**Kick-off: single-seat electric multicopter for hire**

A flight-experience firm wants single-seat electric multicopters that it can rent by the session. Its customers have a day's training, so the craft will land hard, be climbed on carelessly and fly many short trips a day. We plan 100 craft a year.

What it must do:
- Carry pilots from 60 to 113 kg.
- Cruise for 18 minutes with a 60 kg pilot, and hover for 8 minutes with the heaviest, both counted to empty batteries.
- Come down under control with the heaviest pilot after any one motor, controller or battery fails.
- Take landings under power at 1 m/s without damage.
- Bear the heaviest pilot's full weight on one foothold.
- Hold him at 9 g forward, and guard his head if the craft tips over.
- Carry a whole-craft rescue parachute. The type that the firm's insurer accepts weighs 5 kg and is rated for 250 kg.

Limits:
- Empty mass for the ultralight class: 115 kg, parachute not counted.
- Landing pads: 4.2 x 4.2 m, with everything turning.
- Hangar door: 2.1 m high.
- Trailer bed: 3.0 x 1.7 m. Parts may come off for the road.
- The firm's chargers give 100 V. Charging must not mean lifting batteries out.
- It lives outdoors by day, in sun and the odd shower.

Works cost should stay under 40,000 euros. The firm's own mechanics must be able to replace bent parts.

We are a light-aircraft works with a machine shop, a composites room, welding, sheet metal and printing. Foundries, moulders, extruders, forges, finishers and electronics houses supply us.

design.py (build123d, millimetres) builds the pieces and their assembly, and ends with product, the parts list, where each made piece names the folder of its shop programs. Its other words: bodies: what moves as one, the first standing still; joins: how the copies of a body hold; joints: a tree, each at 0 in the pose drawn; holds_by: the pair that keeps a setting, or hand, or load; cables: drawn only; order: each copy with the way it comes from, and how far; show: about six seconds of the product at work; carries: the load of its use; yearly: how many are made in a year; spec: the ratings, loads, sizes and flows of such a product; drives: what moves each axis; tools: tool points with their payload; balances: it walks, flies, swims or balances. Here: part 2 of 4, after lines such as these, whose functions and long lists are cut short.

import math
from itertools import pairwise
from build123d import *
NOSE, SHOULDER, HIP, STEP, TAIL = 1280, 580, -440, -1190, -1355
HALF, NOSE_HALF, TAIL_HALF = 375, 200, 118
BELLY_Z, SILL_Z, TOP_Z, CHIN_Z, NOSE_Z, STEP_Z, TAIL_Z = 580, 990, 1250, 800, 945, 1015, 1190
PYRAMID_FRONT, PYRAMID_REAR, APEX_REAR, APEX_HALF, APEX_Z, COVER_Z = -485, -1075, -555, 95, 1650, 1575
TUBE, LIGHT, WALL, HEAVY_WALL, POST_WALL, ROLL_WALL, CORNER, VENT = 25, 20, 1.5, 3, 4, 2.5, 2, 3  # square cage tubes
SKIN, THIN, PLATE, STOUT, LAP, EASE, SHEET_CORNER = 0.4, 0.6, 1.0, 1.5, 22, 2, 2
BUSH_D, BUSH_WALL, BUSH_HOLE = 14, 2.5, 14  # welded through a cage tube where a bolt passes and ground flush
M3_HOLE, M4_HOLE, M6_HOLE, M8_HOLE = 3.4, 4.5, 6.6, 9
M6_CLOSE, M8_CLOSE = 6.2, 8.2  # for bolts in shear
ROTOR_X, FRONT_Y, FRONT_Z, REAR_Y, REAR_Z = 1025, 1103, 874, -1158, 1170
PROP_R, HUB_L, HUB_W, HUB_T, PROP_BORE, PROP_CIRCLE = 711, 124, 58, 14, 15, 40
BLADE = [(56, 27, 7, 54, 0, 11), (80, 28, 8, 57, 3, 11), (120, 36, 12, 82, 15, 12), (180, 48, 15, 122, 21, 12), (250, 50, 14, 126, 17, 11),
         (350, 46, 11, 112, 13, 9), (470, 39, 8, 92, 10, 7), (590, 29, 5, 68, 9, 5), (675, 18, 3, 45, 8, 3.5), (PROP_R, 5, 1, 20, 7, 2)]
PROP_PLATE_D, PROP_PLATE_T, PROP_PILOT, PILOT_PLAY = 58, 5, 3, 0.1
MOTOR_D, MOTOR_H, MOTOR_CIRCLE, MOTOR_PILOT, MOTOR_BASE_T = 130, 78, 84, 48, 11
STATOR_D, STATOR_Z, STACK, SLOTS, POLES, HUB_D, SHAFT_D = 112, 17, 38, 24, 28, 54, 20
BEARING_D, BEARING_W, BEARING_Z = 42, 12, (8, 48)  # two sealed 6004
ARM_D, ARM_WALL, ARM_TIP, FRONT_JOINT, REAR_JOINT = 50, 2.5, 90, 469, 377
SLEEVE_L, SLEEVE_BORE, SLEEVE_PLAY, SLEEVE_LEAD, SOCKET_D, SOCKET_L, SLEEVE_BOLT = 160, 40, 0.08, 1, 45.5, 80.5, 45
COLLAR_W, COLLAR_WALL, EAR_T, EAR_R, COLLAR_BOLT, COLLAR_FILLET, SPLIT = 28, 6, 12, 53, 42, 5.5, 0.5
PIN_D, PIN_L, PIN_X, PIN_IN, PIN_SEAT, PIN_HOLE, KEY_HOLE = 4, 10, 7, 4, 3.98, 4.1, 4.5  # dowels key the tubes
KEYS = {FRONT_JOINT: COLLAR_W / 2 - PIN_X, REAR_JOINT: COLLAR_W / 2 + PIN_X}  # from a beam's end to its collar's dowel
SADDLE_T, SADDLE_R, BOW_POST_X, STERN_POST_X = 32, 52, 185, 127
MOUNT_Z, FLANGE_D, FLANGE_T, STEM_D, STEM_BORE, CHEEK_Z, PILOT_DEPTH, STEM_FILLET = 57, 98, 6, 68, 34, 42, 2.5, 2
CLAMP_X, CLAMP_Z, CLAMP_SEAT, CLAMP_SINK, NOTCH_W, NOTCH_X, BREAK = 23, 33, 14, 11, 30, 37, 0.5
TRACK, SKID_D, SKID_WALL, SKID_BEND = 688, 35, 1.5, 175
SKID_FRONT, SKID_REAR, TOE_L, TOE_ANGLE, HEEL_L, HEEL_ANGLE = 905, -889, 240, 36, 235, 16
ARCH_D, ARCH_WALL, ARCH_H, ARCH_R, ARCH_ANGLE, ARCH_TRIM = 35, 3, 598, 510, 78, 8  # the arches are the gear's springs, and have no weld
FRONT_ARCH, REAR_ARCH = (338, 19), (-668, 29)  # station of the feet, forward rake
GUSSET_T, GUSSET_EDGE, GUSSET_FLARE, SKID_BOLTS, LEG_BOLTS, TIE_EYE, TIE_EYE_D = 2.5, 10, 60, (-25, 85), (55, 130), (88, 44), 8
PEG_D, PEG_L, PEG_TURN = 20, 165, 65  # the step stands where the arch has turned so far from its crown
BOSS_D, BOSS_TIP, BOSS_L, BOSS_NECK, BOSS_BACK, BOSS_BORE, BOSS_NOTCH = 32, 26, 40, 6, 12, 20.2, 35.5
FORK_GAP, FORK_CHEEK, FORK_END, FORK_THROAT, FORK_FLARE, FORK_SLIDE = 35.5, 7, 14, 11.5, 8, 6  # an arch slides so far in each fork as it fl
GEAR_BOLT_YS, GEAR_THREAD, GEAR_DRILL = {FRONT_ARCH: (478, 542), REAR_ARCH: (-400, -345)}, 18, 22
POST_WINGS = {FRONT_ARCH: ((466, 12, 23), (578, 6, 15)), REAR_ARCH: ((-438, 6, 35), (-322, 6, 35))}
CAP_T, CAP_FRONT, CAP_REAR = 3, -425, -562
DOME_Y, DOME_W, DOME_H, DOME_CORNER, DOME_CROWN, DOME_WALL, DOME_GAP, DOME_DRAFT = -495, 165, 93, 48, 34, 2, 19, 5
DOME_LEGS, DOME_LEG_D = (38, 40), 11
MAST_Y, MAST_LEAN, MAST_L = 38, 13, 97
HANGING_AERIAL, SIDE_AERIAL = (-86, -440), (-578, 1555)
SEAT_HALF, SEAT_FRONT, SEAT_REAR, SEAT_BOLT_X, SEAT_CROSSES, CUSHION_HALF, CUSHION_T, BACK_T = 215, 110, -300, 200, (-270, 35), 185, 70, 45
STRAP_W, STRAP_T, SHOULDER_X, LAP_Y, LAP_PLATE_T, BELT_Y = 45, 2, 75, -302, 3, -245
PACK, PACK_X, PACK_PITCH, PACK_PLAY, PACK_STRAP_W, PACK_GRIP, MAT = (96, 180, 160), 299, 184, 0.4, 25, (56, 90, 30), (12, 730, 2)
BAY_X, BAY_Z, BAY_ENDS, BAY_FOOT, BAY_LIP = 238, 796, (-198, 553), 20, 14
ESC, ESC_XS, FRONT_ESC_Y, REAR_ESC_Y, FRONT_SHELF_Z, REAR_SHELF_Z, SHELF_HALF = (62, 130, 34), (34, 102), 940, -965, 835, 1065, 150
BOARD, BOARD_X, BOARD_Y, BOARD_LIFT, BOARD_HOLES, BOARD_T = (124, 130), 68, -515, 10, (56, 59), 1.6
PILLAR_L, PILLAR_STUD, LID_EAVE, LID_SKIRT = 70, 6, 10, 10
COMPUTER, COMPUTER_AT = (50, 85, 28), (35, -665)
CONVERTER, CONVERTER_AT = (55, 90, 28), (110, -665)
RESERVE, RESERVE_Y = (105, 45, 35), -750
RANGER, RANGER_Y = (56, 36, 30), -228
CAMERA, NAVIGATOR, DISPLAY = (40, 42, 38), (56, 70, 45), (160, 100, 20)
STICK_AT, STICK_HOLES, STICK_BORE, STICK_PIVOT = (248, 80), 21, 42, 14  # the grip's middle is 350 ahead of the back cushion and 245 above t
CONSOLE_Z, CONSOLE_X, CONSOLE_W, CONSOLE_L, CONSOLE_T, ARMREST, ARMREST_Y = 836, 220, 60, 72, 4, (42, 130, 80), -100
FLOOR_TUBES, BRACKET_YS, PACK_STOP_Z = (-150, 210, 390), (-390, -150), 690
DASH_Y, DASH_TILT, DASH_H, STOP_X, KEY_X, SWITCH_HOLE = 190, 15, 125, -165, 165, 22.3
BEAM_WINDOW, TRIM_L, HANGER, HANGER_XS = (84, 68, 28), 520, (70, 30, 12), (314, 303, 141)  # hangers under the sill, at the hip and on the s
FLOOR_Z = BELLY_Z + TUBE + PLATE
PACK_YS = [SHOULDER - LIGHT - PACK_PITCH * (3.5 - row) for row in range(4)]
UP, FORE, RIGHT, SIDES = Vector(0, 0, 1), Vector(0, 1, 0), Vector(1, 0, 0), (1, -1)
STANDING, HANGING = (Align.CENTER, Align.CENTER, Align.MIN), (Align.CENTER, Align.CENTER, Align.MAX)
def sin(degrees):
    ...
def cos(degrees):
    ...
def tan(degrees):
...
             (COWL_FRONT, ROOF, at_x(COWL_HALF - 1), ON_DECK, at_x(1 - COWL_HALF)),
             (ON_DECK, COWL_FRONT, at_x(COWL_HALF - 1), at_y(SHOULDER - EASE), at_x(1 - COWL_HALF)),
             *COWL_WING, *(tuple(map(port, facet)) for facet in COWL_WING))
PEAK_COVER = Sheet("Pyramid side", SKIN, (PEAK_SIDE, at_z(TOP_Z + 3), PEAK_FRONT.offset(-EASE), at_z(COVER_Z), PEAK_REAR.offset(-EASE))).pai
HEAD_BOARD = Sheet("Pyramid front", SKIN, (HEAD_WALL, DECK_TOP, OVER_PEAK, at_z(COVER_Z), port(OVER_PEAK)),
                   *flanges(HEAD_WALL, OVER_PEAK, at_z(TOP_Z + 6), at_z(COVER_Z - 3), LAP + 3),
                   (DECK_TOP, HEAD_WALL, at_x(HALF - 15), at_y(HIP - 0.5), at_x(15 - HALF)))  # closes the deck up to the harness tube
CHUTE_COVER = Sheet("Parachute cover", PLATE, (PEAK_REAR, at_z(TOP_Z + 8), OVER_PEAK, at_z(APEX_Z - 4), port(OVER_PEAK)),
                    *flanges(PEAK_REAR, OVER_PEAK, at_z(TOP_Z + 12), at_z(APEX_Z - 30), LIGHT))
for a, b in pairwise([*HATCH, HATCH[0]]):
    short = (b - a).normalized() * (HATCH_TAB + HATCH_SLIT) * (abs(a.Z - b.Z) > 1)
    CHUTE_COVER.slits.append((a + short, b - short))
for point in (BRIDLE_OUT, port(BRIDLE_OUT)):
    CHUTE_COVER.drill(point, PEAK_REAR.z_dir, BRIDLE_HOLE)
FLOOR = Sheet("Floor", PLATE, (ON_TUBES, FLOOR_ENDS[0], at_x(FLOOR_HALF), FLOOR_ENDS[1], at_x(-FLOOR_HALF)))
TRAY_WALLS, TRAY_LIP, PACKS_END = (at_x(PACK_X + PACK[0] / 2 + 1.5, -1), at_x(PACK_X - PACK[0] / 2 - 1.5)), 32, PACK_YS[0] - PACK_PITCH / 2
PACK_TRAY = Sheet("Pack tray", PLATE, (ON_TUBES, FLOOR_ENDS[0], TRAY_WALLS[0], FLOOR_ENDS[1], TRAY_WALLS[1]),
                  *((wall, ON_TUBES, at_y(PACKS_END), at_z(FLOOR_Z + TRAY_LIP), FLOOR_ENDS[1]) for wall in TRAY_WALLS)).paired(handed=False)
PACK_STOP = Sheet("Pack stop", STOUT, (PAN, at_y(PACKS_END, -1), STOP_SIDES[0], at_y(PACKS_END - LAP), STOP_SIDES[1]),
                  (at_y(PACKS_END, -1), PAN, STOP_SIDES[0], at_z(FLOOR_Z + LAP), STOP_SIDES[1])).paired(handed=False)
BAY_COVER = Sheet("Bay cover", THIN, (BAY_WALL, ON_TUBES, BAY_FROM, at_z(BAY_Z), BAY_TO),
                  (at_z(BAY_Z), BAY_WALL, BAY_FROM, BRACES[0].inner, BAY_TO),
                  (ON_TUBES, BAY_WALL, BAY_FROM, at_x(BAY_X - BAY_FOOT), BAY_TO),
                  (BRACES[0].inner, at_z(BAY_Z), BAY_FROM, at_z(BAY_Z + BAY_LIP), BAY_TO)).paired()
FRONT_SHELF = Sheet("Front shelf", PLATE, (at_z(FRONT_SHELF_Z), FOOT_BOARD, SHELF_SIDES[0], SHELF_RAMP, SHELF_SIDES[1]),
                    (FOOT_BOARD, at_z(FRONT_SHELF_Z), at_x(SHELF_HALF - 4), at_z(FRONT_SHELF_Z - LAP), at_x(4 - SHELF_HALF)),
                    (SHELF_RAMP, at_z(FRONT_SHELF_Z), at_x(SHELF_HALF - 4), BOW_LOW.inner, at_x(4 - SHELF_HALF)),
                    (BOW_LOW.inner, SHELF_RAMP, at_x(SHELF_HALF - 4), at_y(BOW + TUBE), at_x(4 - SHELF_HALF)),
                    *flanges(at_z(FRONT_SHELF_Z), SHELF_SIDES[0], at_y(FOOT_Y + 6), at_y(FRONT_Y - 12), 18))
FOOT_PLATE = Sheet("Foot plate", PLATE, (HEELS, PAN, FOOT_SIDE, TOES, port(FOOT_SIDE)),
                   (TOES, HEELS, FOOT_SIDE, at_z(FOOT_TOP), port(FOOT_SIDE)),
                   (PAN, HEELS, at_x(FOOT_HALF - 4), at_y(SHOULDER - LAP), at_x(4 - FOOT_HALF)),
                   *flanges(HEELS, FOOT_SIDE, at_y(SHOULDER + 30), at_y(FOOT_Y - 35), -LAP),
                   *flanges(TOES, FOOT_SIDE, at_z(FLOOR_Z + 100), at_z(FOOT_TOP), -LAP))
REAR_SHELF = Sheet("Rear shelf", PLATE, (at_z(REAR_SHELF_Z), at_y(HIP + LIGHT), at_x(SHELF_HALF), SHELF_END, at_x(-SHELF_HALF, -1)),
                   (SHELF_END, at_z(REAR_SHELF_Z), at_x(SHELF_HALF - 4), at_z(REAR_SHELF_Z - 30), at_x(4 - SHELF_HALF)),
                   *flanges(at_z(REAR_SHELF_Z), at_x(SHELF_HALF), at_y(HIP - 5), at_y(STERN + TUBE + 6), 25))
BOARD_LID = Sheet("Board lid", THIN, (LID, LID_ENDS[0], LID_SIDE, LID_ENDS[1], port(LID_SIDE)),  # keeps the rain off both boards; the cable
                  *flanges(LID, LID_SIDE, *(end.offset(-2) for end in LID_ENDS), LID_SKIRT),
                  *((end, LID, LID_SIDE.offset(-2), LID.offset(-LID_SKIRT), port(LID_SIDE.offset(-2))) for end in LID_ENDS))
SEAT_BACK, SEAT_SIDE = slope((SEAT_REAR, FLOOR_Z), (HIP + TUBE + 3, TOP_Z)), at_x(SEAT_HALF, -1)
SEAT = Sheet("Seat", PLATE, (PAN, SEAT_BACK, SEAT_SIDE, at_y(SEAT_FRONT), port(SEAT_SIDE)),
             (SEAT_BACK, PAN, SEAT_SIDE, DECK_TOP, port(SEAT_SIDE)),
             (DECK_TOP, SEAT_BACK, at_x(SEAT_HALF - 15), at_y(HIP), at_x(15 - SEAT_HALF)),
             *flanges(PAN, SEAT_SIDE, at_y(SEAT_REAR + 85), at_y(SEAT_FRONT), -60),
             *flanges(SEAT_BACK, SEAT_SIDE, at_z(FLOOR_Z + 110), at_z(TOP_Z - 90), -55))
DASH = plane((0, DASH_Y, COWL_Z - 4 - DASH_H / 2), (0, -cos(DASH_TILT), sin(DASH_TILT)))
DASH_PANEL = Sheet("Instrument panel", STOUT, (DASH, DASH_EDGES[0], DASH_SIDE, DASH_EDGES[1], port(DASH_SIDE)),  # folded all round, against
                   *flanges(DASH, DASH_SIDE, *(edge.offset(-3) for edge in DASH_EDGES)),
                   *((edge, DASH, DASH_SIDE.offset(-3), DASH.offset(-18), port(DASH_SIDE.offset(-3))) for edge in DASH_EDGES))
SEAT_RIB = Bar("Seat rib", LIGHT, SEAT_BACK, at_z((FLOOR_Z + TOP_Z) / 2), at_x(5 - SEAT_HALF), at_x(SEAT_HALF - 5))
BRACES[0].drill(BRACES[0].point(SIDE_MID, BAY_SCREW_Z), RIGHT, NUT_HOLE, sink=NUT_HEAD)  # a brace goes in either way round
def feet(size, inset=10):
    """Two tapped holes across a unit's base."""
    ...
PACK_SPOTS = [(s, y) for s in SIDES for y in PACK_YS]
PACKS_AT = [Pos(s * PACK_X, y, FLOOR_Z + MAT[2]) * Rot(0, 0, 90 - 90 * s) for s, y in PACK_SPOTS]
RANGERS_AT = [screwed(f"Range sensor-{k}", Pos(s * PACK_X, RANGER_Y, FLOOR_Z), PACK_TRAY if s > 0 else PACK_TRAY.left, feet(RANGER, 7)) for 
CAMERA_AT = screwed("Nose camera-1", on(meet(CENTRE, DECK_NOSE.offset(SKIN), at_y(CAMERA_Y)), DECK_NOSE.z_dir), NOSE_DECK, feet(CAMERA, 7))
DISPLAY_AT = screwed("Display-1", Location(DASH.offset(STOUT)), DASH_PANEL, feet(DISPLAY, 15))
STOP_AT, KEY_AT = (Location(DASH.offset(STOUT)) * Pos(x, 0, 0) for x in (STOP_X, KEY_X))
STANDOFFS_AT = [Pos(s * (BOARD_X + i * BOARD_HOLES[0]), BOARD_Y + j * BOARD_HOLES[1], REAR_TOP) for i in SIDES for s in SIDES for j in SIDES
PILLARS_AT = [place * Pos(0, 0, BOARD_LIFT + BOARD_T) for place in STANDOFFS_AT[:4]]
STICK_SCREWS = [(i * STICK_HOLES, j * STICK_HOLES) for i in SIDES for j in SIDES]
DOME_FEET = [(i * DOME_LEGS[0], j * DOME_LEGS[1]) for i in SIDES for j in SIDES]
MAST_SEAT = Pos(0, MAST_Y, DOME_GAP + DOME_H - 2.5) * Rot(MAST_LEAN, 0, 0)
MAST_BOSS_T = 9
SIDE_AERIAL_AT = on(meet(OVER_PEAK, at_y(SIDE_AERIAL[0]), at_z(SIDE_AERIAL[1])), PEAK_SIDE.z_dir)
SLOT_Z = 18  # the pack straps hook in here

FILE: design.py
CHARGE_SOCKET = ((-PACK[0] / 2, 55, PACK[2] - 30), -RIGHT, 20)

BEAM_WINDOWS_AT = [on(meet(side, at_y(FRONT_Y - 7), at_z(FRONT_Z)), side.z_dir) for side in (SIDE_NOSE, port(SIDE_NOSE))]
for skin, place in zip((SIDE_SKIN, SIDE_SKIN.left), BEAM_WINDOWS_AT):
    skin.window(place.position, Plane(place).z_dir, *BEAM_WINDOW)  # for the beam and its leads
for x in spread(9, -140, 140):
    NOSE_PANEL.window((x, NOSE + 1, (CHIN_Z + NOSE_Z) / 2), FORE, 12, 90, 5)  # cooling air for the controllers
for wall in TRAY_WALLS:
    for y in PACK_YS:
        PACK_TRAY.window(meet(wall, at_y(y), at_z(FLOOR_Z + SLOT_Z)), RIGHT, PACK_STRAP_W + 2, 4, 1)
for y in PACK_YS:
    PACK_TRAY.window((PACK_X, y, FLOOR_Z), UP, 50, 90, 10)  # each pack vents downward through it
for (s, _), place in zip(PACK_SPOTS, PACKS_AT):
    (BAY_COVER if s > 0 else BAY_COVER.left).drill(spot(place, BAY_X - PACK_X, *CHARGE_SOCKET[0][1:]), RIGHT, 28)  # the packs are charged where they stand
for rear, front in pairwise((SEAT_CROSSES[0], FLOOR_TUBES[0], SEAT_CROSSES[1])):
    FLOOR.window((0, (rear + front) / 2, FLOOR_Z), UP, 2 * SEAT_HALF - 60, front - rear - 40, 20)  # the seat's pan closes it
REAR_SHELF.window((0, RESERVE_Y - 85, REAR_SHELF_Z), UP, 2 * SHELF_HALF - 60, 90, 20)
for place in SEAT_BOLTS:
    FLOOR.drill(place.position, UP, M8_HOLE)
for place in (*SEAT_BOLTS, *SHOULDER_BOLTS):
    SEAT.drill(place.position, UP, M8_HOLE)
for z in (FLOOR_Z + 150, TOP_Z - 150):
    for s in SIDES:
        SEAT.drill(meet(SEAT_BACK, at_x(s * 90), at_z(z)), SEAT_BACK.z_dir, 110)
PACK_TRAY.drill(RANGERS_AT[0].position, UP, 24)
for place in STANDOFFS_AT:
    REAR_SHELF.drill(place.position, UP, M3_HOLE)
for place in PILLARS_AT:
    BOARD_LID.drill(spot(place, 0, 0, PILLAR_L), UP, M3_HOLE)
for place, diameter in ((STOP_AT, SWITCH_HOLE), (KEY_AT, SWITCH_HOLE), (DISPLAY_AT, 30)):
    DASH_PANEL.drill(place.position, DASH.z_dir, diameter)
NOSE_DECK.drill(CAMERA_AT.position, DECK_NOSE.z_dir, 12)
for sill, place in zip((SILL, SILL.left), BRIDLE_BOLTS[2:]):
    sill.drill(place.position, UP, M8_HOLE)
PEAK_COVER.drill(SIDE_AERIAL_AT.position, PEAK_SIDE.z_dir, M6_HOLE)


# ---------------------------------------------------------------- cage pieces
def make_hip_post():
    return sawn(HIP_POST)


def make_shoulder_post():
    return sawn(SHOULDER_POST)


def make_longeron():
    return sawn(LONGERON)


def make_side_brace():
    return sawn(BRACES[0])


def make_sill_bracket():
    return sawn(BRACKETS[0])


def make_console_rail():
    return sawn(CONSOLE_RAIL)


def make_console_bracket():
    return sawn(CONSOLE_ARMS[0])


def make_floor_tube():
    return sawn(FLOOR_CROSSES[0])


def make_harness_strut():
    return sawn(STRUT)


def make_rear_harness_strut():
    return sawn(REAR_STRUT)


def make_roll_cross_tube():
    return sawn(ROLL_CROSS)


def make_roll_strut_right():
    return sawn(ROLL_STRUT)


def make_roll_strut_left():
    return mirror(make_roll_strut_right(), Plane.XZ)


def make_tail_stay_right():
    return sawn(TAIL_STAY)


def make_tail_stay_left():
    return mirror(make_tail_stay_right(), Plane.XZ)


def make_gunwale_right():
    return sawn(GUNWALE)


def make_gunwale_left():
    return mirror(make_gunwale_right(), Plane.XZ)


def make_nose_rail_right():
    return sawn(NOSE_RAIL)


def make_nose_rail_left():
    return mirror(make_nose_rail_right(), Plane.XZ)


def make_deck_rail_right():
    return sawn(DECK_RAIL)


def make_deck_rail_left():
    return mirror(make_deck_rail_right(), Plane.XZ)


def make_nose_brace_right():
    return sawn(NOSE_BRACE)


def make_nose_brace_left():
    return mirror(make_nose_brace_right(), Plane.XZ)


def make_tail_rail_right():
    return sawn(TAIL_RAIL)


def make_tail_rail_left():
    return mirror(make_tail_rail_right(), Plane.XZ)


def make_top_rail_right():
    return sawn(TOP_RAIL)


def make_top_rail_left():
    return mirror(make_top_rail_right(), Plane.XZ)


def make_tail_post_right():
    return sawn(TAIL_POST)


def make_tail_post_left():
    return mirror(make_tail_post_right(), Plane.XZ)


def make_tail_brace_right():
    return sawn(TAIL_BRACE)


def make_tail_brace_left():
    return mirror(make_tail_brace_right(), Plane.XZ)


def make_upper_boom_right():
    return sawn(BOOM_TOP)


def make_upper_boom_left():
    return mirror(make_upper_boom_right(), Plane.XZ)


def make_lower_boom_right():
    return sawn(BOOM_LOW)


def make_lower_boom_left():
    return mirror(make_lower_boom_right(), Plane.XZ)


def make_front_roll_leg_right():
    return sawn(FRONT_LEG)


def make_front_roll_leg_left():
    return mirror(make_front_roll_leg_right(), Plane.XZ)


def make_rear_roll_leg_right():
    return sawn(REAR_LEG)


def make_rear_roll_leg_left():
    return mirror(make_rear_roll_leg_right(), Plane.XZ)


def make_hip_cross_tube():
    return sawn(HIP_CROSS)


def make_rear_seat_tube():
    return sawn(SEAT_REAR_CROSS)


def make_front_seat_tube():
    return sawn(SEAT_FRONT_CROSS)


def make_shoulder_cross_tube():
    return sawn(SHOULDER_CROSS)


def make_dash_cross_tube():
    return sawn(DASH_CROSS)


def make_tray_cross_tube():
    return sawn(TRAY_CROSS)


def make_harness_tube():
    return sawn(HARNESS_CROSS)


def make_front_parachute_tube():
    return sawn(CHUTE_FRONT)


def make_rear_parachute_tube():
    return sawn(CHUTE_REAR)


def make_upper_stern_tube():
    return sawn(STERN_TOP)


def make_lower_stern_tube():
    return sawn(STERN_LOW)


def make_belly_cross_tube():
    return sawn(BELLY_CROSS)


def make_tail_tip_tube():
    return sawn(TIP_CROSS)


def make_foot_cross_tube():
    return sawn(FOOT_CROSS)


def make_lower_bow_tube():
    return sawn(BOW_LOW)


def make_upper_bow_tube():
    return sawn(BOW_TOP)


def make_bow_post():
    return sawn(BOW_POST)


def make_stern_post():
    return sawn(STERN_POST)


# ---------------------------------------------------------------- sheet pieces
def make_side_skin_right():
    return folded(SIDE_SKIN)


def make_side_skin_left():
    return folded(SIDE_SKIN.left)


def make_nose_belly():
    return folded(NOSE_BELLY)


def make_tail_belly():
    return folded(TAIL_BELLY)


def make_tail_panel():
    return folded(TAIL_PANEL)


def make_tail_deck():
    return folded(TAIL_DECK)


def make_nose_deck():
    return folded(NOSE_DECK)


def make_nose_panel():
    return folded(NOSE_PANEL)


def make_sill_right():
    return folded(SILL)


def make_sill_left():
    return folded(SILL.left)


def make_cowl():
    return folded(COWL)


def make_pyramid_side_right():
    return folded(PEAK_COVER)


def make_pyramid_side_left():
    return folded(PEAK_COVER.left)


def make_pyramid_front():
    return folded(HEAD_BOARD)


def make_parachute_cover():
    return folded(CHUTE_COVER)


def make_floor():
    return folded(FLOOR)


def make_pack_tray():
    return folded(PACK_TRAY)


def make_pack_stop():
    return folded(PACK_STOP)


def make_bay_cover_right():
    return folded(BAY_COVER)


def make_bay_cover_left():
    return folded(BAY_COVER.left)


def make_foot_plate():
    return folded(FOOT_PLATE)


def make_board_lid():
    return folded(BOARD_LID)


def make_front_shelf():
    return folded(FRONT_SHELF)


def make_rear_shelf():
    return folded(REAR_SHELF)


def make_seat():
    return folded(SEAT)


def make_seat_rib():
    return sawn(SEAT_RIB)


def make_instrument_panel():
    return folded(DASH_PANEL)

# ---------------------------------------------------------------- landing gear
ARCH_FLAT = TRACK - ARCH_H / tan(ARCH_ANGLE) - ARCH_R * tan(ARCH_ANGLE / 2)  # half of the straight crown
LEG = Vector(-cos(ARCH_ANGLE), sin(ARCH_ANGLE), 0)  # up the right leg, in the arch's plane
ARCH_FOOT, ARCH_CORNER = (Vector(TRACK, 0, 0) + LEG * up for up in (ARCH_TRIM, ARCH_H / sin(ARCH_ANGLE)))
ARCH_LINE = [ARCH_FOOT, ARCH_CORNER, port(ARCH_CORNER), port(ARCH_FOOT)]
POST_X = HALF - TUBE / 2
POST_TURN = math.degrees(math.asin((POST_X - FORK_SLIDE / 2 - ARCH_FLAT) / ARCH_R))  # unloaded, the arch's bolts lie at the inner ends of their slots
ARCHES = (FRONT_ARCH, REAR_ARCH)
SKID_LINE = [Vector(0, SKID_REAR - HEEL_L * cos(HEEL_ANGLE), HEEL_L * sin(HEEL_ANGLE)), Vector(0, SKID_REAR, 0),
             Vector(0, SKID_FRONT, 0), Vector(0, SKID_FRONT + TOE_L * cos(TOE_ANGLE), TOE_L * sin(TOE_ANGLE))]


def arch_place(arch):
    return Pos(0, arch[0], SKID_D / 2) * Rot(90 - arch[1], 0, 0)


def arch_point(arch, turn):
    """On the centre line of the right half, where it has turned so far from the crown."""
    return spot(arch_place(arch), ARCH_FLAT + ARCH_R * sin(turn), ARCH_H - ARCH_R + ARCH_R * cos(turn), 0)


def arch_way(arch, way):
    return spot(arch_place(arch), *way) - arch_place(arch).position


def skid_way(arch):
    """The skid's direction, as the arch sees it."""
    return Vector(0, sin(arch[1]), -cos(arch[1]))


def foot_place(arch, s):
    """Where a leg meets a skid: x along the skid, the leg in the plane z = 0."""
    leg = arch_way(arch, (s * LEG.X, LEG.Y, 0))
    return Location(Plane((s * TRACK, arch[0], SKID_D / 2), x_dir=FORE, z_dir=FORE.cross(leg)))


def up_leg(arch, length, ahead=0):
    """A point so far up a leg, as its foot sees it."""
    angle = arch_way(arch, LEG).get_angle(FORE)
    return length * cos(angle) + ahead * sin(angle), length * sin(angle) - ahead * cos(angle)


def foot_holes(arch):
    return [(x, 0) for x in SKID_BOLTS] + [up_leg(arch, length) for length in LEG_BOLTS]


def foot_bolts(arch, s):
    """On the tubes' axes, facing outboard: two in the skid, then two in the leg."""
    return [foot_place(arch, s) * Pos(x, y, 0) * Rot(0, 90 - 90 * s, 0) for x, y in foot_holes(arch)]


def fork_bolt(arch, s):
    """On the arch's axis, facing aft: there its hole doesn't weaken the tube in bending."""
    root = arch_point(arch, POST_TURN)
    return on((s * root.X, root.Y, root.Z), arch_way(arch, UP))


def skid_holes(s):
    return [(Pos(-s * TRACK, 0, -SKID_D / 2) * bolt, M6_CLOSE) for arch in ARCHES for bolt in foot_bolts(arch, s)[:2]]


def arch_holes(arch):
    holes = [(bolt, M6_CLOSE) for s in SIDES for bolt in foot_bolts(arch, s)[2:]] + [(fork_bolt(arch, s), M8_CLOSE) for s in SIDES]
    holes += [(peg_place(s) * Pos(ARCH_AT_PEG), BOSS_BORE) for s in SIDES if arch == FRONT_ARCH]
    return [(arch_place(arch).inverse() * place, diameter) for place, diameter in holes]


def make_skid_right():
    heel, toe = (SKID_BEND * tan(angle / 2) for angle in (HEEL_ANGLE, TOE_ANGLE))
    with BuildPart() as skid:
        with BuildSketch(Plane.XZ.offset(toe - SKID_FRONT)):
            Circle(SKID_D / 2)
            Circle(SKID_D / 2 - SKID_WALL, mode=Mode.SUBTRACT)
        extrude(amount=SKID_FRONT - toe - SKID_REAR - heel)
        for end, way, angle, length in ((0, -1, HEEL_ANGLE, HEEL_L - heel), (-1, 1, TOE_ANGLE, TOE_L - toe)):
            mouth = skid.faces().filter_by(GeomType.PLANE).sort_by(Axis.Y)[end]
            revolve(mouth, Axis(mouth.center() + UP * SKID_BEND, RIGHT * way), angle)
            extrude(skid.faces().filter_by(GeomType.PLANE).sort_by(Axis.Y)[end], amount=length)
        for place, diameter in skid_holes(1):
            with Locations(place):
                Cylinder(diameter / 2, 2 * SKID_D, mode=Mode.SUBTRACT)
    return skid.part


def make_skid_left():
    return mirror(make_skid_right(), Plane.YZ)


def bent_arch(arch):
    foot = Vector(TRACK, 0, 0)
    with BuildPart() as tube:
        with BuildLine() as line:
            FilletPolyline(*ARCH_LINE, radius=ARCH_R)
        with BuildSketch(Plane(ARCH_FOOT, z_dir=LEG)):
            Circle(ARCH_D / 2)
            Circle(ARCH_D / 2 - ARCH_WALL, mode=Mode.SUBTRACT)
        sweep(path=line.line)
        with Locations(on(foot, skid_way(arch)), on(port(foot), skid_way(arch))):  # notched to sit on the skids
            Cylinder(SKID_D / 2, 3 * ARCH_D, mode=Mode.SUBTRACT)
        for place, diameter in arch_holes(arch):
            with Locations(place):
                Cylinder(diameter / 2, 2 * ARCH_D, mode=Mode.SUBTRACT)
    return tube.part


def make_front_arch():
    return bent_arch(FRONT_ARCH)


def make_rear_arch():
    return bent_arch(REAR_ARCH)


def gussets_at(arch):
    """One on each side of each foot."""
    return [foot_place(arch, s) * Pos(0, 0, k * s * (ARCH_D + GUSSET_T) / 2 - GUSSET_T / 2) for s in SIDES for k in SIDES]


def gusset(arch, eye):
    edge, top = GUSSET_EDGE, LEG_BOLTS[1] + GUSSET_EDGE
    heel, toe, waist = SKID_BOLTS[0] - edge, SKID_BOLTS[1] + edge, up_leg(arch, top / 2, ARCH_D / 2 + 5)
    with BuildPart() as plate:
        with BuildSketch() as outline:
            Polygon((heel, -edge), (toe, -edge), (toe, edge), waist, up_leg(arch, top, edge), up_leg(arch, top, -edge), (heel, edge), align=None)
            fillet(outline.vertices().sort_by_distance(waist)[1:], edge - 2)
            fillet(outline.vertices().sort_by_distance(waist)[0], GUSSET_FLARE)
            with Locations(*foot_holes(arch)):
                Circle(M6_CLOSE / 2, mode=Mode.SUBTRACT)
            if eye:  # to tie the craft down
                root = (TIE_EYE[0] - 2 * TIE_EYE_D, TIE_EYE[1], 0)
                SlotCenterPoint(root, TIE_EYE, 2 * TIE_EYE_D)
                fillet(outline.vertices().sort_by_distance(root)[:2], GUSSET_T)
                with Locations(TIE_EYE):
                    Circle(TIE_EYE_D / 2, mode=Mode.SUBTRACT)
        extrude(amount=GUSSET_T)
    return plate.part


def make_front_gusset():
    return gusset(FRONT_ARCH, eye=False)


def make_rear_gusset():
    return gusset(REAR_ARCH, eye=True)


PEG_TANGENT = arch_way(FRONT_ARCH, (cos(PEG_TURN), -sin(PEG_TURN), 0))
PEG_MITRE = PEG_TANGENT.get_angle(FORE) - 90
ARCH_AT_PEG, ARCH_PAST_PEG = Vector(0, 0, -ARCH_D / 2 / cos(PEG_MITRE)), Vector(cos(PEG_MITRE), 0, sin(PEG_MITRE))  # the arch's axis, as the step sees it


def peg_place(s):
    root, tangent = (v if s > 0 else port(v) for v in (arch_point(FRONT_ARCH, PEG_TURN), PEG_TANGENT))
    return Location(Plane(root + FORE * ARCH_AT_PEG.Z, x_dir=Vector(tangent.X, 0, tangent.Z), z_dir=-FORE))


def make_step_boss():
    """Bonded on the peg and seated on the arch; it stiffens the step where it is bent most."""
    with BuildPart() as boss:
        with BuildSketch(Plane.XZ):
            Polygon((BOSS_BORE / 2, -BOSS_BACK), (BOSS_D / 2, -BOSS_BACK), (BOSS_D / 2, BOSS_NECK), (BOSS_TIP / 2, BOSS_L), (BOSS_BORE / 2, BOSS_L), align=None)
        revolve(axis=Axis.Z)
        with Locations(on(ARCH_AT_PEG, ARCH_PAST_PEG)):
            Cylinder(BOSS_NOTCH / 2, 3 * BOSS_D, mode=Mode.SUBTRACT)
    return boss.part


PEG_FOOT = round(ARCH_AT_PEG.Z - ARCH_D / 2)  # the peg passes both walls of the arch


def make_step_peg():
    with BuildPart() as peg:
        with Locations((0, 0, PEG_FOOT)):
            Cylinder(PEG_D / 2, PEG_L - PEG_FOOT, align=STANDING)
    return peg.part


FORK_HALF = FORK_GAP / 2 + FORK_CHEEK


def post_place(arch, s):
    """In the middle of a post's slots: x through the cheeks, y up the arch's plane."""
    root = arch_point(arch, POST_TURN)
    return Location(Plane((s * POST_X, root.Y, root.Z), x_dir=arch_way(arch, -UP), z_dir=RIGHT))


def post_top(arch, y, below=0):
    """A place on or under a post's top face, as the post sees it."""
    return post_place(arch, 1).inverse() * Pos(POST_X, y, BELLY_Z - below)


def post_outline(arch):
    aft, fore = ([Vector(k * FORK_HALF, -FORK_END), Vector(k * FORK_HALF, rise), post_top(arch, tip, thickness).position, post_top(arch, tip).position]
                 for k, (tip, thickness, rise) in zip((-1, 1), POST_WINGS[arch]))
    with BuildSketch() as outline:
        Polygon(*((p.X, p.Y) for p in (*fore, *reversed(aft))), align=None)
        fillet([outline.vertices().sort_by_distance(wing[1])[0] for wing in (aft, fore)], FORK_FLARE)
        with Locations((0, FORK_THROAT - FORK_GAP)):
            SlotCenterToCenter(2 * FORK_GAP, FORK_GAP, rotation=90, mode=Mode.SUBTRACT)
        tips = [outline.vertices().sort_by_distance(p)[0] for p in (*aft[2:], *fore[2:])]
        fillet([*tips, *outline.vertices().group_by(Axis.Y)[0]], 2)  # also the fork's lead-in
    return outline.sketch


def gear_post(arch):
    """A fork under the longeron, which rides on a bolt through the arch."""
    with BuildPart() as post:
        extrude(post_outline(arch), amount=TUBE / 2, both=True)
        with BuildSketch(Plane.YZ):
            SlotCenterToCenter(FORK_SLIDE, M8_CLOSE, rotation=90)
        extrude(amount=FORK_HALF, both=True, mode=Mode.SUBTRACT)
        with Locations(*(post_top(arch, y) for y in GEAR_BOLT_YS[arch])):
            Hole(4, GEAR_THREAD)  # M8
    return post.part


def make_front_gear_post():
    return gear_post(FRONT_ARCH)


def make_rear_gear_post():
    return gear_post(REAR_ARCH)


# ---------------------------------------------------------------- small cage pieces
def make_crush_bush():
    with BuildPart() as bush:
        Cylinder(BUSH_D / 2, TUBE, align=HANGING)
        Hole(BUSH_D / 2 - BUSH_WALL)
    return bush.part


def make_apex_cap():
    with BuildPart() as cap:
        with BuildSketch() as outline:
            right = [(APEX_HALF - 14, CAP_REAR - DOME_Y), (APEX_HALF + 6, PYRAMID_FRONT - DOME_Y), (APEX_HALF + 6, CAP_FRONT - DOME_Y)]
            Polygon(*right, *((-x, y) for x, y in reversed(right)), align=None)
            fillet(outline.vertices(), 6)
            Circle(9, mode=Mode.SUBTRACT)  # for the navigator's plugs
            with Locations(*DOME_FEET, *feet(NAVIGATOR)):
                Circle(M4_HOLE / 2, mode=Mode.SUBTRACT)
            with Locations((HANGING_AERIAL[0], HANGING_AERIAL[1] - DOME_Y)):
                Circle(M6_HOLE / 2, mode=Mode.SUBTRACT)
        extrude(amount=CAP_T)
    return cap.part


def make_console_plate():
    """Welded between two console brackets; it carries the joystick on the right and the parachute's handle on the left."""
    with BuildPart() as plate:
        with BuildSketch():
            with Locations((CONSOLE_X - STICK_AT[0], 0)):
                RectangleRounded(CONSOLE_W, CONSOLE_L, SHEET_CORNER, align=(Align.MIN, Align.CENTER))
            Circle(STICK_BORE / 2, mode=Mode.SUBTRACT)
        extrude(amount=CONSOLE_T)
        with Locations(*STICK_SCREWS):
            Hole(2)  # M4
    return plate.part


# ---------------------------------------------------------------- beams, arms and their fittings
def keyed_tube(first, last, sockets, pins):
    """Arm stock along x, bored for a sleeve at the ends (x, side), with holes for the sleeves' bolts and for dowels (x, side) in its neutral plane."""
    with BuildPart() as tube:
        with BuildSketch(Plane.YZ.offset(first)):
            Circle(ARM_D / 2)
            Circle(ARM_D / 2 - ARM_WALL, mode=Mode.SUBTRACT)
        extrude(amount=last - first)
        with Locations(*(on((x, 0, 0), RIGHT * side) for x, side in sockets)):
            Hole(SOCKET_D / 2, SOCKET_L)
        with Locations(*(on((x - side * SLEEVE_BOLT, ARM_D / 2, 0), FORE) for x, side in sockets)):
            Hole(M6_CLOSE / 2, ARM_D)
        with Locations(*(on((x, side * ARM_D / 2, 0), FORE * side) for x, side in pins)):
            Hole(PIN_HOLE / 2, 2 * ARM_WALL)
    return tube.part


def beam_sizes(joint, post):
    return -joint, joint, [(s * joint, s) for s in SIDES], [(s * (joint - KEYS[joint]), -1) for s in SIDES] + [(s * post - PIN_X, -1) for s in SIDES]


def arm_sizes(joint):
    """The origin lies on the rotors' axis."""
    return joint - ROTOR_X, ARM_TIP, [(joint - ROTOR_X, -1)], [(0, 1), (0, -1)]


def make_front_beam():
    return keyed_tube(*beam_sizes(FRONT_JOINT, BOW_POST_X))


def make_rear_beam():
    return keyed_tube(*beam_sizes(REAR_JOINT, STERN_POST_X))


def make_front_arm():
    return keyed_tube(*arm_sizes(FRONT_JOINT))


def make_rear_arm():
    return keyed_tube(*arm_sizes(REAR_JOINT))


SLEEVE_D = SOCKET_D - SLEEVE_PLAY


SLEEVE_KEYS = (KEYS[FRONT_JOINT], -KEYS[REAR_JOINT])


def make_arm_sleeve():
    """Bonded into the arm's root, bolted in arm and beam; it carries the bending moment across the joint.
    It is bonded with its key holes aft, one way round in a front arm and the other in a rear arm, so a collar shuts only on the arm of its own corner."""
    with BuildPart() as sleeve:
        Cylinder(SLEEVE_D / 2, SLEEVE_L)
        chamfer(sleeve.edges().filter_by(GeomType.CIRCLE), SLEEVE_LEAD)
        Hole(SLEEVE_BORE / 2)
        with Locations(*(on((0, SLEEVE_D / 2, s * SLEEVE_BOLT), FORE) for s in SIDES)):
            Hole(M6_CLOSE / 2, SLEEVE_D)
        with Locations(*(on((0, -SLEEVE_D / 2, z), -FORE) for z in SLEEVE_KEYS)):
            Hole(KEY_HOLE / 2, SLEEVE_D / 4)
    return sleeve.part


COLLAR_R = ARM_D / 2 + COLLAR_WALL


def collar_outline():
    with BuildSketch() as outline:
        Circle(COLLAR_R)
        Rectangle(2 * EAR_R, 2 * (SPLIT + EAR_T))
        fillet([v for v in outline.vertices() if abs(v.X) < COLLAR_R and v.Y > SPLIT], COLLAR_FILLET)
        Circle(ARM_D / 2, mode=Mode.SUBTRACT)
        with Locations((0, SPLIT)):
            Rectangle(4 * EAR_R, 2 * EAR_R, align=(Align.CENTER, Align.MAX), mode=Mode.SUBTRACT)
        fillet([v for v in outline.vertices() if v.Y < 2 * SPLIT or abs(v.X) > COLLAR_BOLT], 1.5)  # also the bore's lead-in
    return outline.sketch


def collar_half(threaded):
    """The tube lies along z, the ears along x."""
    with BuildPart() as collar:
        extrude(collar_outline(), amount=COLLAR_W / 2, both=True)
        with Locations(*(on((s * COLLAR_BOLT, SPLIT + EAR_T, 0), FORE) for s in SIDES)):
            Hole(4 if threaded else M8_HOLE / 2, EAR_T)  # M8
        if threaded:
            with Locations(on((0, COLLAR_R, PIN_X), FORE)):
                Hole(PIN_SEAT / 2, 2 * COLLAR_WALL)
    return collar.part


def make_collar_cap():
    return collar_half(threaded=False)


def make_collar_half():
    return collar_half(threaded=True)


def saddle_outline():
    with BuildSketch() as outline:
        right = [(SADDLE_R, SPLIT), (SADDLE_R, SADDLE_T)]
        Polygon(*right, *((-x, y) for x, y in reversed(right)), align=None)
        Circle(ARM_D / 2, mode=Mode.SUBTRACT)
        fillet(outline.vertices(), 1.5)
    return outline.sketch


def make_beam_saddle():
    with BuildPart() as saddle:
        extrude(saddle_outline(), amount=TUBE / 2, both=True)
        with Locations(*(on((s * COLLAR_BOLT, SADDLE_T, 0), FORE) for s in SIDES)):
            Hole(M8_HOLE / 2, SADDLE_T)
    return saddle.part


MOTOR_SCREWS = [(i * MOTOR_CIRCLE / 2 * cos(45), j * MOTOR_CIRCLE / 2 * sin(45)) for i in SIDES for j in SIDES]
UNDER_FLANGE, STEM_END, PILOT_D = MOUNT_Z - FLANGE_T, SPLIT - CHEEK_Z, MOTOR_PILOT + PILOT_PLAY


def make_motor_mount():
    """A flange for one motor with one cheek. Two of them, one upside down, clamp the arm, which lies along x."""
    with BuildPart() as mount:
        with BuildSketch(Plane.XZ) as profile:
            Polygon((STEM_BORE / 2, STEM_END), (STEM_D / 2, STEM_END), (STEM_D / 2, UNDER_FLANGE), (FLANGE_D / 2, UNDER_FLANGE), (FLANGE_D / 2, MOUNT_Z),
                    (PILOT_D / 2, MOUNT_Z), (PILOT_D / 2, MOUNT_Z - PILOT_DEPTH), (STEM_BORE / 2, MOUNT_Z - PILOT_DEPTH), align=None)
            fillet([v for v in profile.vertices() if abs(v.X - STEM_D / 2) + abs(v.Y - UNDER_FLANGE) < 1e-6], STEM_FILLET)
            chamfer([v for v in profile.vertices() if v.Y > MOUNT_Z - 1 or v.X > FLANGE_D / 2 - 1 or (v.Y < 0 and v.X > STEM_BORE / 2 + 1)], BREAK)
        revolve(axis=Axis.Z)
        with Locations((0, SPLIT, CHEEK_Z + SPLIT)):  # room for the other mount's cheek
            Box(2 * STEM_D, STEM_D, 2 * MOUNT_Z, align=(Align.CENTER, Align.MAX, Align.MAX), mode=Mode.SUBTRACT)
        Cylinder(ARM_D / 2, 2 * STEM_D, rotation=(0, 90, 0), mode=Mode.SUBTRACT)
        with Locations((-NOTCH_X, 0, MOUNT_Z)):  # for the motor's leads
            Box(FLANGE_D, NOTCH_W, 2 * FLANGE_T + 2, align=(Align.MAX, Align.CENTER, Align.CENTER), mode=Mode.SUBTRACT)
        with Locations(*((x, y, MOUNT_Z) for x, y in MOTOR_SCREWS)):
            Hole(M6_HOLE / 2, FLANGE_T)
        with Locations(*(on((s * CLAMP_X, STEM_D / 2, CLAMP_Z), FORE) for s in SIDES)):
            Hole(CLAMP_SINK / 2, STEM_D / 2 - CLAMP_SEAT)
            Hole(M6_HOLE / 2, STEM_D / 2)
        with Locations(*(on((s * CLAMP_X, STEM_D / 2, -CLAMP_Z), FORE) for s in SIDES)):
            Hole(3, STEM_D / 2)  # M6
        with Locations(on((0, STEM_D / 2, 0), FORE)):
            Hole(PIN_SEAT / 2, STEM_D / 2)
    return mount.part


PROP_SCREWS = [(PROP_CIRCLE / 2 * cos(60 * k), PROP_CIRCLE / 2 * sin(60 * k)) for k in range(6)]
PLATE_PILOT_D = PROP_BORE - PILOT_PLAY


def make_propeller_plate():
    with BuildPart() as plate:
        Cylinder(PROP_PLATE_D / 2, PROP_PLATE_T, align=STANDING)
        chamfer(plate.edges().group_by(Axis.Z)[-1], 2 * BREAK)
        Cylinder(PLATE_PILOT_D / 2, PROP_PILOT, align=HANGING)
        chamfer(plate.edges().group_by(Axis.Z)[0], BREAK)
        with Locations(*PROP_SCREWS):
            Hole(M6_HOLE / 2)
    return plate.part


# ---------------------------------------------------------------- dome
INSERT_D, INSERT_L = 5, 6
LAYER_STEP = 0.1  # the mast's two seats lie aslant, and their printed layers stand this much proud


def dome_body(wall):
    with BuildPart() as body:
        with BuildSketch(Plane.XY.offset(DOME_GAP)):
            RectangleRounded(DOME_W - 2 * wall, DOME_W - 2 * wall, DOME_CORNER - wall)
        extrude(amount=DOME_H - wall, taper=DOME_DRAFT)
        fillet(body.edges().group_by(Axis.Z)[-1], DOME_CROWN - wall)
    return body.part


def make_dome():
    outside, inside = dome_body(0), dome_body(DOME_WALL)
    with BuildPart() as dome:
        add(outside)
        add(inside, mode=Mode.SUBTRACT)
        with Locations(*DOME_FEET):
            Cylinder(DOME_LEG_D / 2, DOME_GAP + DOME_H - 1, align=STANDING)
            Cylinder(INSERT_D / 2, INSERT_L + 2, align=STANDING, mode=Mode.SUBTRACT)
        with Locations(MAST_SEAT):
            Cylinder(9, MAST_BOSS_T - LAYER_STEP, align=HANGING)
            Hole(M6_HOLE / 2, MAST_BOSS_T)
        with Locations(MAST_SEAT * Pos(0, 0, -LAYER_STEP)):
            Cylinder(6, MAST_BOSS_T, align=STANDING, mode=Mode.SUBTRACT)
    return dome.part


# ---------------------------------------------------------------- circuit board
PLUG_X, PLUG_Y, PLUG_PITCH, PLUG_ROW = 48, 44, 12, -56
SIDE_PLUGS = ("left front rotor", "right front rotor", "left rear rotor", "right rear rotor", "stop loop", "joystick", "instrument", "range sensor")  # on the left and right edge in turn
PLUGS = {name: (PLUG_X * (1 if k % 2 else -1), PLUG_Y - k * PLUG_PITCH) for k, name in enumerate(SIDE_PLUGS)}
PLUGS |= {name: (x, PLUG_ROW) for name, x in (("converter", -38), ("reserve", -22), ("own computer", 4), ("other computer", 32))}
BOARD_CORNER, BOARD_HOLE = 4, 3.2


def make_interlock_board():
    with BuildPart() as board:
        with BuildSketch():
            RectangleRounded(*BOARD, BOARD_CORNER)
            with GridLocations(2 * BOARD_HOLES[0], 2 * BOARD_HOLES[1], 2, 2):
                Circle(BOARD_HOLE / 2, mode=Mode.SUBTRACT)
        extrude(amount=BOARD_T)
    return board.part


# ---------------------------------------------------------------- the motor and the propeller, bought
BELL_WALL, BELL_TOP, BELL_BOSS, PROP_THREAD, RACE_D = 4, 6, 15, 14, 27


def make_motor_base():
    top = BEARING_Z[1] + BEARING_W
    with BuildPart() as base:
        Cylinder(MOTOR_D / 2 - 1, MOTOR_BASE_T, align=STANDING)
        chamfer(base.edges().group_by(Axis.Z)[0], 5)
        Cylinder(MOTOR_PILOT / 2, PILOT_DEPTH - BREAK, align=HANGING)
        Cylinder(HUB_D / 2, top, align=STANDING)
        Hole(BEARING_D / 2 - 3)
        with Locations((0, 0, BEARING_Z[0] + BEARING_W), (0, 0, top + 2 * BEARING_W)):
            Hole(BEARING_D / 2, 3 * BEARING_W)
        with Locations(*((x, y, MOTOR_BASE_T) for x, y in MOTOR_SCREWS)):
            Hole(3, MOTOR_BASE_T)
        with PolarLocations(FLANGE_D / 2 + 5, 8, 22.5):  # air comes in here
            Box(7, 18, 3 * MOTOR_BASE_T, mode=Mode.SUBTRACT)
    return base.part


def make_motor_stator():
    yoke = HUB_D / 2 + 9
    with BuildPart() as stator:
        with BuildSketch(Plane.XY.offset(STATOR_Z)):
            Circle(STATOR_D / 2)
            with PolarLocations(STATOR_D / 2, SLOTS, 180 / SLOTS):
                Rectangle(STATOR_D - 2 * yoke, 3, mode=Mode.SUBTRACT)
            Circle(HUB_D / 2, mode=Mode.SUBTRACT)
        extrude(amount=STACK)
        with BuildSketch(Plane.XY.offset(STATOR_Z - 4)):  # a coil on each tooth
            with PolarLocations((yoke + STATOR_D / 2) / 2 - 1, SLOTS):
                Rectangle(15, 9)
        extrude(amount=STACK + 8)
    return stator.part


def make_motor_magnets():
    with BuildPart() as magnets:
        with BuildSketch(Plane.XY.offset(STATOR_Z)):
            Circle(MOTOR_D / 2 - BELL_WALL)
            Circle(STATOR_D / 2 + 0.6, mode=Mode.SUBTRACT)
            with PolarLocations(STATOR_D / 2, POLES):
                Rectangle(7, 2, mode=Mode.SUBTRACT)
        extrude(amount=STACK)
    return magnets.part


def make_motor_bell():
    """Bell, shaft and the nut that holds the shaft in its bearings."""
    rim, ceiling, boss, out = MOTOR_BASE_T + 1, MOTOR_H - BELL_TOP, MOTOR_H - BELL_BOSS, MOTOR_D / 2
    top, shaft, race = BEARING_Z[1] + BEARING_W, SHAFT_D / 2, RACE_D / 2
    with BuildPart() as bell:
        with BuildSketch(Plane.XZ):
            Polygon((0, 2), (race, 2), (race, BEARING_Z[0]), (shaft, BEARING_Z[0]), (shaft, top), (race, top), (race, boss), (HUB_D / 2, boss), (HUB_D / 2 + 4, ceiling),
                    (out - BELL_WALL, ceiling), (out - BELL_WALL, rim), (out, rim), (out, MOTOR_H - 4), (out - 4, MOTOR_H - 1), (PROP_PLATE_D / 2, MOTOR_H - 1), (PROP_PLATE_D / 2, MOTOR_H),
                    (PLATE_PILOT_D / 2, MOTOR_H), (PLATE_PILOT_D / 2, MOTOR_H + 9), (PLATE_PILOT_D / 2 - 1, MOTOR_H + 10), (0, MOTOR_H + 10), align=None)
        revolve(axis=Axis.Z)
        with BuildSketch(Plane.XY.offset(ceiling)):  # vents
            for k in range(6):
                SlotArc(CenterArc((0, 0), STATOR_D / 2 - 10, 60 * k + 17, 26), 18)
        extrude(amount=BELL_TOP, mode=Mode.SUBTRACT)
        with Locations(*((x, y, MOTOR_H) for x, y in PROP_SCREWS)):
            Hole(3, PROP_THREAD)
    return bell.part


def ring(outside, bore, length):
    with BuildPart() as part:
        Cylinder(outside / 2, length, align=STANDING)
        Hole(bore / 2)
    return part.part


def make_bearing_inner():
    return ring(RACE_D, SHAFT_D, BEARING_W)


def make_bearing_outer():
    return ring(BEARING_D, RACE_D + 0.1, BEARING_W)


def airfoil(radius, ahead, up, chord, twist, thickness):
    """A cambered section with a blunt trailing edge; the blade lies along x and moves toward y."""
    camber = 0.03 * chord * min(twist / 7, 1)
    points = []
    for side, run in [(1, t) for t in (1, 0.75, 0.5, 0.3, 0.14, 0.04, 0)] + [(-1, t) for t in (0.04, 0.14, 0.3, 0.5, 0.75, 1)]:
        lift = 4 * camber * run * (1 - run) + side * (1.3 * thickness * math.sqrt(run) * (1 - run) + 0.4 * run)
        points.append(Vector(radius, ahead - chord * run * cos(twist) - lift * sin(twist), up - chord * run * sin(twist) + lift * cos(twist)))
    return Face(Wire([Edge.make_spline(points, parameters=list(range(len(points)))), Edge.make_line(points[-1], points[0])]))


def make_propeller_ccw():
    with BuildPart() as blade:
        loft([airfoil(*row) for row in BLADE])
    with BuildPart() as propeller:
        with BuildSketch():
            RectangleRounded(HUB_L, HUB_W, 3)
        extrude(amount=HUB_T)
        with PolarLocations(0, 2):
            add(blade.part)
        Hole(PROP_BORE / 2, 4 * HUB_T)
        with Locations(*PROP_SCREWS):
            Hole(M6_HOLE / 2)
    return propeller.part


def make_propeller_cw():
    return mirror(make_propeller_ccw(), Plane.XZ)


# ---------------------------------------------------------------- other bought units
UNIT_THREAD, STUB = 9, 5  # depth of a unit's M4 holes; how far its sockets stand out


def case(size, holes, sockets, corner=4):
    """A unit's case on z = 0, with tapped holes in its base and round sockets (point, way, diameter)."""
    with BuildPart() as unit:
        with BuildSketch():
            RectangleRounded(size[0], size[1], corner)
        extrude(amount=size[2])
        for point, way, diameter in sockets:
            with Locations(on(point, way)):
                Cylinder(diameter / 2, STUB, align=STANDING)
        for x, y in holes:
            with Locations((x, y, 0)):
                Cylinder(2, UNIT_THREAD, align=STANDING, mode=Mode.SUBTRACT)
    return unit.part


def socket(place, spec):
    """The mouth of a placed unit's socket, and its direction."""
    point, way = Vector(spec[0]), Vector(spec[1])
    return spot(place, *(point + way * STUB)), spot(place, *way) - place.position


ESC_POWER = [((x, -ESC[1] / 2, 16), -FORE, 12) for x in (-12, 12)]
ESC_PHASES = [((x, ESC[1] / 2, 16), FORE, 10) for x in (-21, -7, 7)]
ESC_HALL, ESC_BUS = ((21, ESC[1] / 2, 16), FORE, 7), ((0, -ESC[1] / 2, 28), -FORE, 7)
# A pack's angled plugs stand in a row on its top, and turn to either end: place across the pack, diameter
PACK_PLUGS, PACK_PLUG_Y, PACK_PLUG_H = {"tap": (-27, 7), "plus": (-16, 14), "minus": (-1, 14), "controller": (11, 7), "board": (19, 7)}, 68, 14
COMPUTER_PLUGS = [((x, 25, COMPUTER[2]), UP, 10) for x in (-10, 10)]
CONVERTER_PLUGS = [((x, y, CONVERTER[2]), UP, 9) for x, y in ((0, -35), (0, 35), (18, -35))]
RESERVE_PLUGS = [((x, 0, RESERVE[2]), UP, 9) for x in (-12, 12, -35, 35)]  # two outputs, charger, remote switch
RANGER_PLUG, CAMERA_PLUG = ((0, 0, RANGER[2]), UP, 8), ((0, 0, 0), -UP, 8)
DISPLAY_PLUGS = [((x, 0, 0), -UP, 8) for x in (-7, 7)]
NAVIGATOR_PLUGS = [((0, 0, 0), -UP, 7), ((0, -6, 0), -UP, 4), ((0, 20, NAVIGATOR[2]), UP, 6), ((-NAVIGATOR[0] / 2, 10, 8), -RIGHT, 6)]


def make_motor_controller():
    with BuildPart() as controller:
        add(case(ESC, feet(ESC), [*ESC_POWER, *ESC_PHASES, ESC_HALL, ESC_BUS]))
        with Locations((0, ESC[1] / 2, ESC[2])):  # cooling fins
            with GridLocations(7, 0, 7, 1):
                Box(4.5, ESC[1] - 26, 10, align=(Align.CENTER, Align.MAX, Align.MAX), mode=Mode.SUBTRACT)
        with BuildSketch(Plane.XY.offset(ESC[2])):  # its fan
            with Locations((0, 12)):
                RectangleRounded(60, 60, 4)
                Circle(28, mode=Mode.SUBTRACT)
                Circle(13)
                with PolarLocations(20.5, 7):
                    Rectangle(17, 3, rotation=20)
        extrude(amount=15)
    return controller.part


def make_battery_pack():
    with BuildPart() as pack:
        add(case(PACK, [], [CHARGE_SOCKET], 6))
        with Locations(*((0, 0, z) for z in (40, PACK[2] - 70))):  # bumpers, by which the packs stand against each other
            Box(PACK[0] - 20, PACK_PITCH - PACK_PLAY, 24)
        with Locations((0, 0, PACK[2])):
            Box(PACK[0], PACK_STRAP_W + 1, STRAP_T, align=HANGING, mode=Mode.SUBTRACT)  # the strap lies in this groove
            Box(*PACK_GRIP, align=HANGING, mode=Mode.SUBTRACT)
        with Locations((0, 0, PACK[2] - STRAP_T)):  # the handle, over its finger well
            Box(14, PACK_GRIP[1], 8, align=HANGING)
        for x, diameter in PACK_PLUGS.values():
            with Locations((x, PACK_PLUG_Y, PACK[2])):
                Cylinder(diameter / 2, PACK_PLUG_H, align=STANDING)
    return pack.part


def make_pack_strap():
    out, top, hook = PACK[0] / 2 + 1.5, PACK[2] - STRAP_T, SLOT_Z - MAT[2] + 2
    right = [(out, top), (out, hook), (out - 1.2, hook), (out - 1.2, hook - 1.5), (out + 1.5, hook - 1.5), (out + 1.5, top + 1.5)]
    with BuildPart() as strap:
        with BuildSketch(Plane.XZ):
            Polygon(*right, *((-x, z) for x, z in reversed(right)), align=None)
        extrude(amount=PACK_STRAP_W / 2, both=True)
        with Locations((-out - 1, 0, top - 50)):  # cam buckle
            Box(9, PACK_STRAP_W + 8, 38, align=(Align.MAX, Align.CENTER, Align.CENTER))
    return strap.part


def make_pack_mat():
    with BuildPart() as mat:
        Box(*MAT, align=STANDING)
    return mat.part


def make_flight_computer():
    with BuildPart() as computer:
        add(case(COMPUTER, feet(COMPUTER), COMPUTER_PLUGS))
        with Locations((0, -15, COMPUTER[2])):  # the damped block of its inertial sensors
            Box(38, 38, 14, align=STANDING)
    return computer.part


def make_converter():
    with BuildPart() as converter:
        add(case(CONVERTER, feet(CONVERTER), CONVERTER_PLUGS))
        with Locations((0, 0, CONVERTER[2])):
            with GridLocations(7, 0, 6, 1):
                Box(4, 52, 8, align=HANGING, mode=Mode.SUBTRACT)
    return converter.part


def make_reserve_battery():
    return case(RESERVE, feet(RESERVE), RESERVE_PLUGS)


def make_range_sensor():
    return case(RANGER, feet(RANGER, 7), [RANGER_PLUG, ((0, 0, 0), -UP, 22)])


def make_nose_camera():
    return case(CAMERA, feet(CAMERA, 7), [CAMERA_PLUG, ((0, CAMERA[1] / 2, CAMERA[2] / 2), FORE, 20)], 8)


def make_navigator():
    return case(NAVIGATOR, feet(NAVIGATOR), NAVIGATOR_PLUGS)


def make_display():
    with BuildPart() as display:
        add(case(DISPLAY, feet(DISPLAY, 15), DISPLAY_PLUGS))
        with Locations((0, 0, DISPLAY[2])):
            Box(DISPLAY[0] - 16, DISPLAY[1] - 16, 1, align=HANGING, mode=Mode.SUBTRACT)
    return display.part


MAST_STUD, AERIAL_STUD = MAST_BOSS_T + 5, 8  # M6


def make_mast():
    with BuildPart() as mast:
        Cylinder(3, MAST_STUD, align=HANGING)
        Cylinder(5.5, 4, align=STANDING)
        Cylinder(3, MAST_L, align=STANDING)
        with Locations(Pos(0, 0, MAST_L) * Rot(-MAST_LEAN, 0, 0)):  # the aerial's disc stays level
            Cylinder(24, 6)
    return mast.part


def whip(length, lean):
    with BuildPart() as aerial:
        Cylinder(3, AERIAL_STUD, align=HANGING)
        Cylinder(5.5, 8, align=STANDING)
        with Locations(Pos(0, 0, 6) * Rot(*lean)):
            Cone(3.2, 2, length, align=STANDING)
    return aerial.part


def make_side_aerial():
    return whip(130, (0, 0, 0))


def make_hanging_aerial():
    return whip(215, (9, -20, 0))


STICK_FLANGE_T, STICK_DEEP, STICK_BALL = 5, 24, 11
STICK_PLUGS = [((12, y, -15), RIGHT, 6) for y in (-6, 6)]  # one for each channel
WHEEL, WHEEL_D, WHEEL_W, WHEEL_AXLE, WHEEL_PLAY = Pos(0, -2, 108) * Rot(0, 90, 0), 22, 8, 3, 0.2  # under the thumb: climb and descent


def make_joystick_base():
    with BuildPart() as base:
        with BuildSketch():
            RectangleRounded(2 * STICK_HOLES + 12, 2 * STICK_HOLES + 12, 5)
        extrude(amount=STICK_FLANGE_T)
        Cylinder(STICK_BORE / 2 - 0.5, 2 * CONSOLE_T, align=HANGING)
        Cylinder(14, STICK_DEEP, align=HANGING)
        with Locations(*(on(point, way) for point, way, _ in STICK_PLUGS)):
            Cylinder(3, STUB, align=STANDING)
        Cone(22, 13, STICK_PIVOT + 5, align=STANDING)
        with Locations((0, 0, STICK_PIVOT)):
            Sphere(STICK_BALL + 0.05, mode=Mode.SUBTRACT)
        with Locations(*STICK_SCREWS):
            Hole(M4_HOLE / 2)
    return base.part


def make_joystick_grip():
    with BuildPart() as grip:
        for z, ahead, wide, deep in ((22, 0, 20, 22), (33, 0, 15, 18), (62, 3, 16, 20), (95, 8, 15, 18), (118, 13, 19, 24)):
            with BuildSketch(Plane.XY.offset(z)):
                with Locations((0, ahead)):
                    Ellipse(wide, deep)
        loft()
        Sphere(STICK_BALL)
        Cylinder(4.5, 26, align=STANDING)
        with Locations(WHEEL):
            Cylinder(WHEEL_D / 2 + WHEEL_PLAY, WHEEL_W + WHEEL_PLAY, mode=Mode.SUBTRACT)
            Cylinder((WHEEL_AXLE + WHEEL_PLAY / 2) / 2, 2 * WHEEL_W + WHEEL_PLAY, mode=Mode.SUBTRACT)
    return grip.part


def make_climb_wheel():
    with BuildPart() as wheel:
        Cylinder(WHEEL_D / 2, WHEEL_W)
        with PolarLocations(WHEEL_D / 2, 18):
            Cylinder(0.8, WHEEL_W, mode=Mode.SUBTRACT)
        Cylinder(WHEEL_AXLE / 2, 2 * WHEEL_W)
    return wheel.part


BUTTON_RISE, BUTTON_TRAVEL, BUTTON_BARREL, BUTTON_DEEP, BUTTON_D, RING_NUT_H = 39, 5, 13, 47, 22, 6  # M22 x 1.5


def switch_body(collar_h, pocket_d, pocket_depth):
    with BuildPart() as body:
        Cylinder(15, collar_h, align=STANDING)
        chamfer(body.edges().group_by(Axis.Z)[-1], 1.2)
        Cylinder(BUTTON_D / 2, BUTTON_BARREL, align=HANGING)
        with Locations((0, 0, collar_h)):
            Hole(pocket_d / 2, pocket_depth)
    return body.part


def switch_nut():
    with BuildPart() as nut:
        with Locations((0, 0, -STOUT - RING_NUT_H / 2)):
            Cylinder(14.5, RING_NUT_H)
            with PolarLocations(14.5, 12):
                Cylinder(1.4, RING_NUT_H, mode=Mode.SUBTRACT)
            Cylinder(BUTTON_D / 2, RING_NUT_H, mode=Mode.SUBTRACT)
    return nut.part
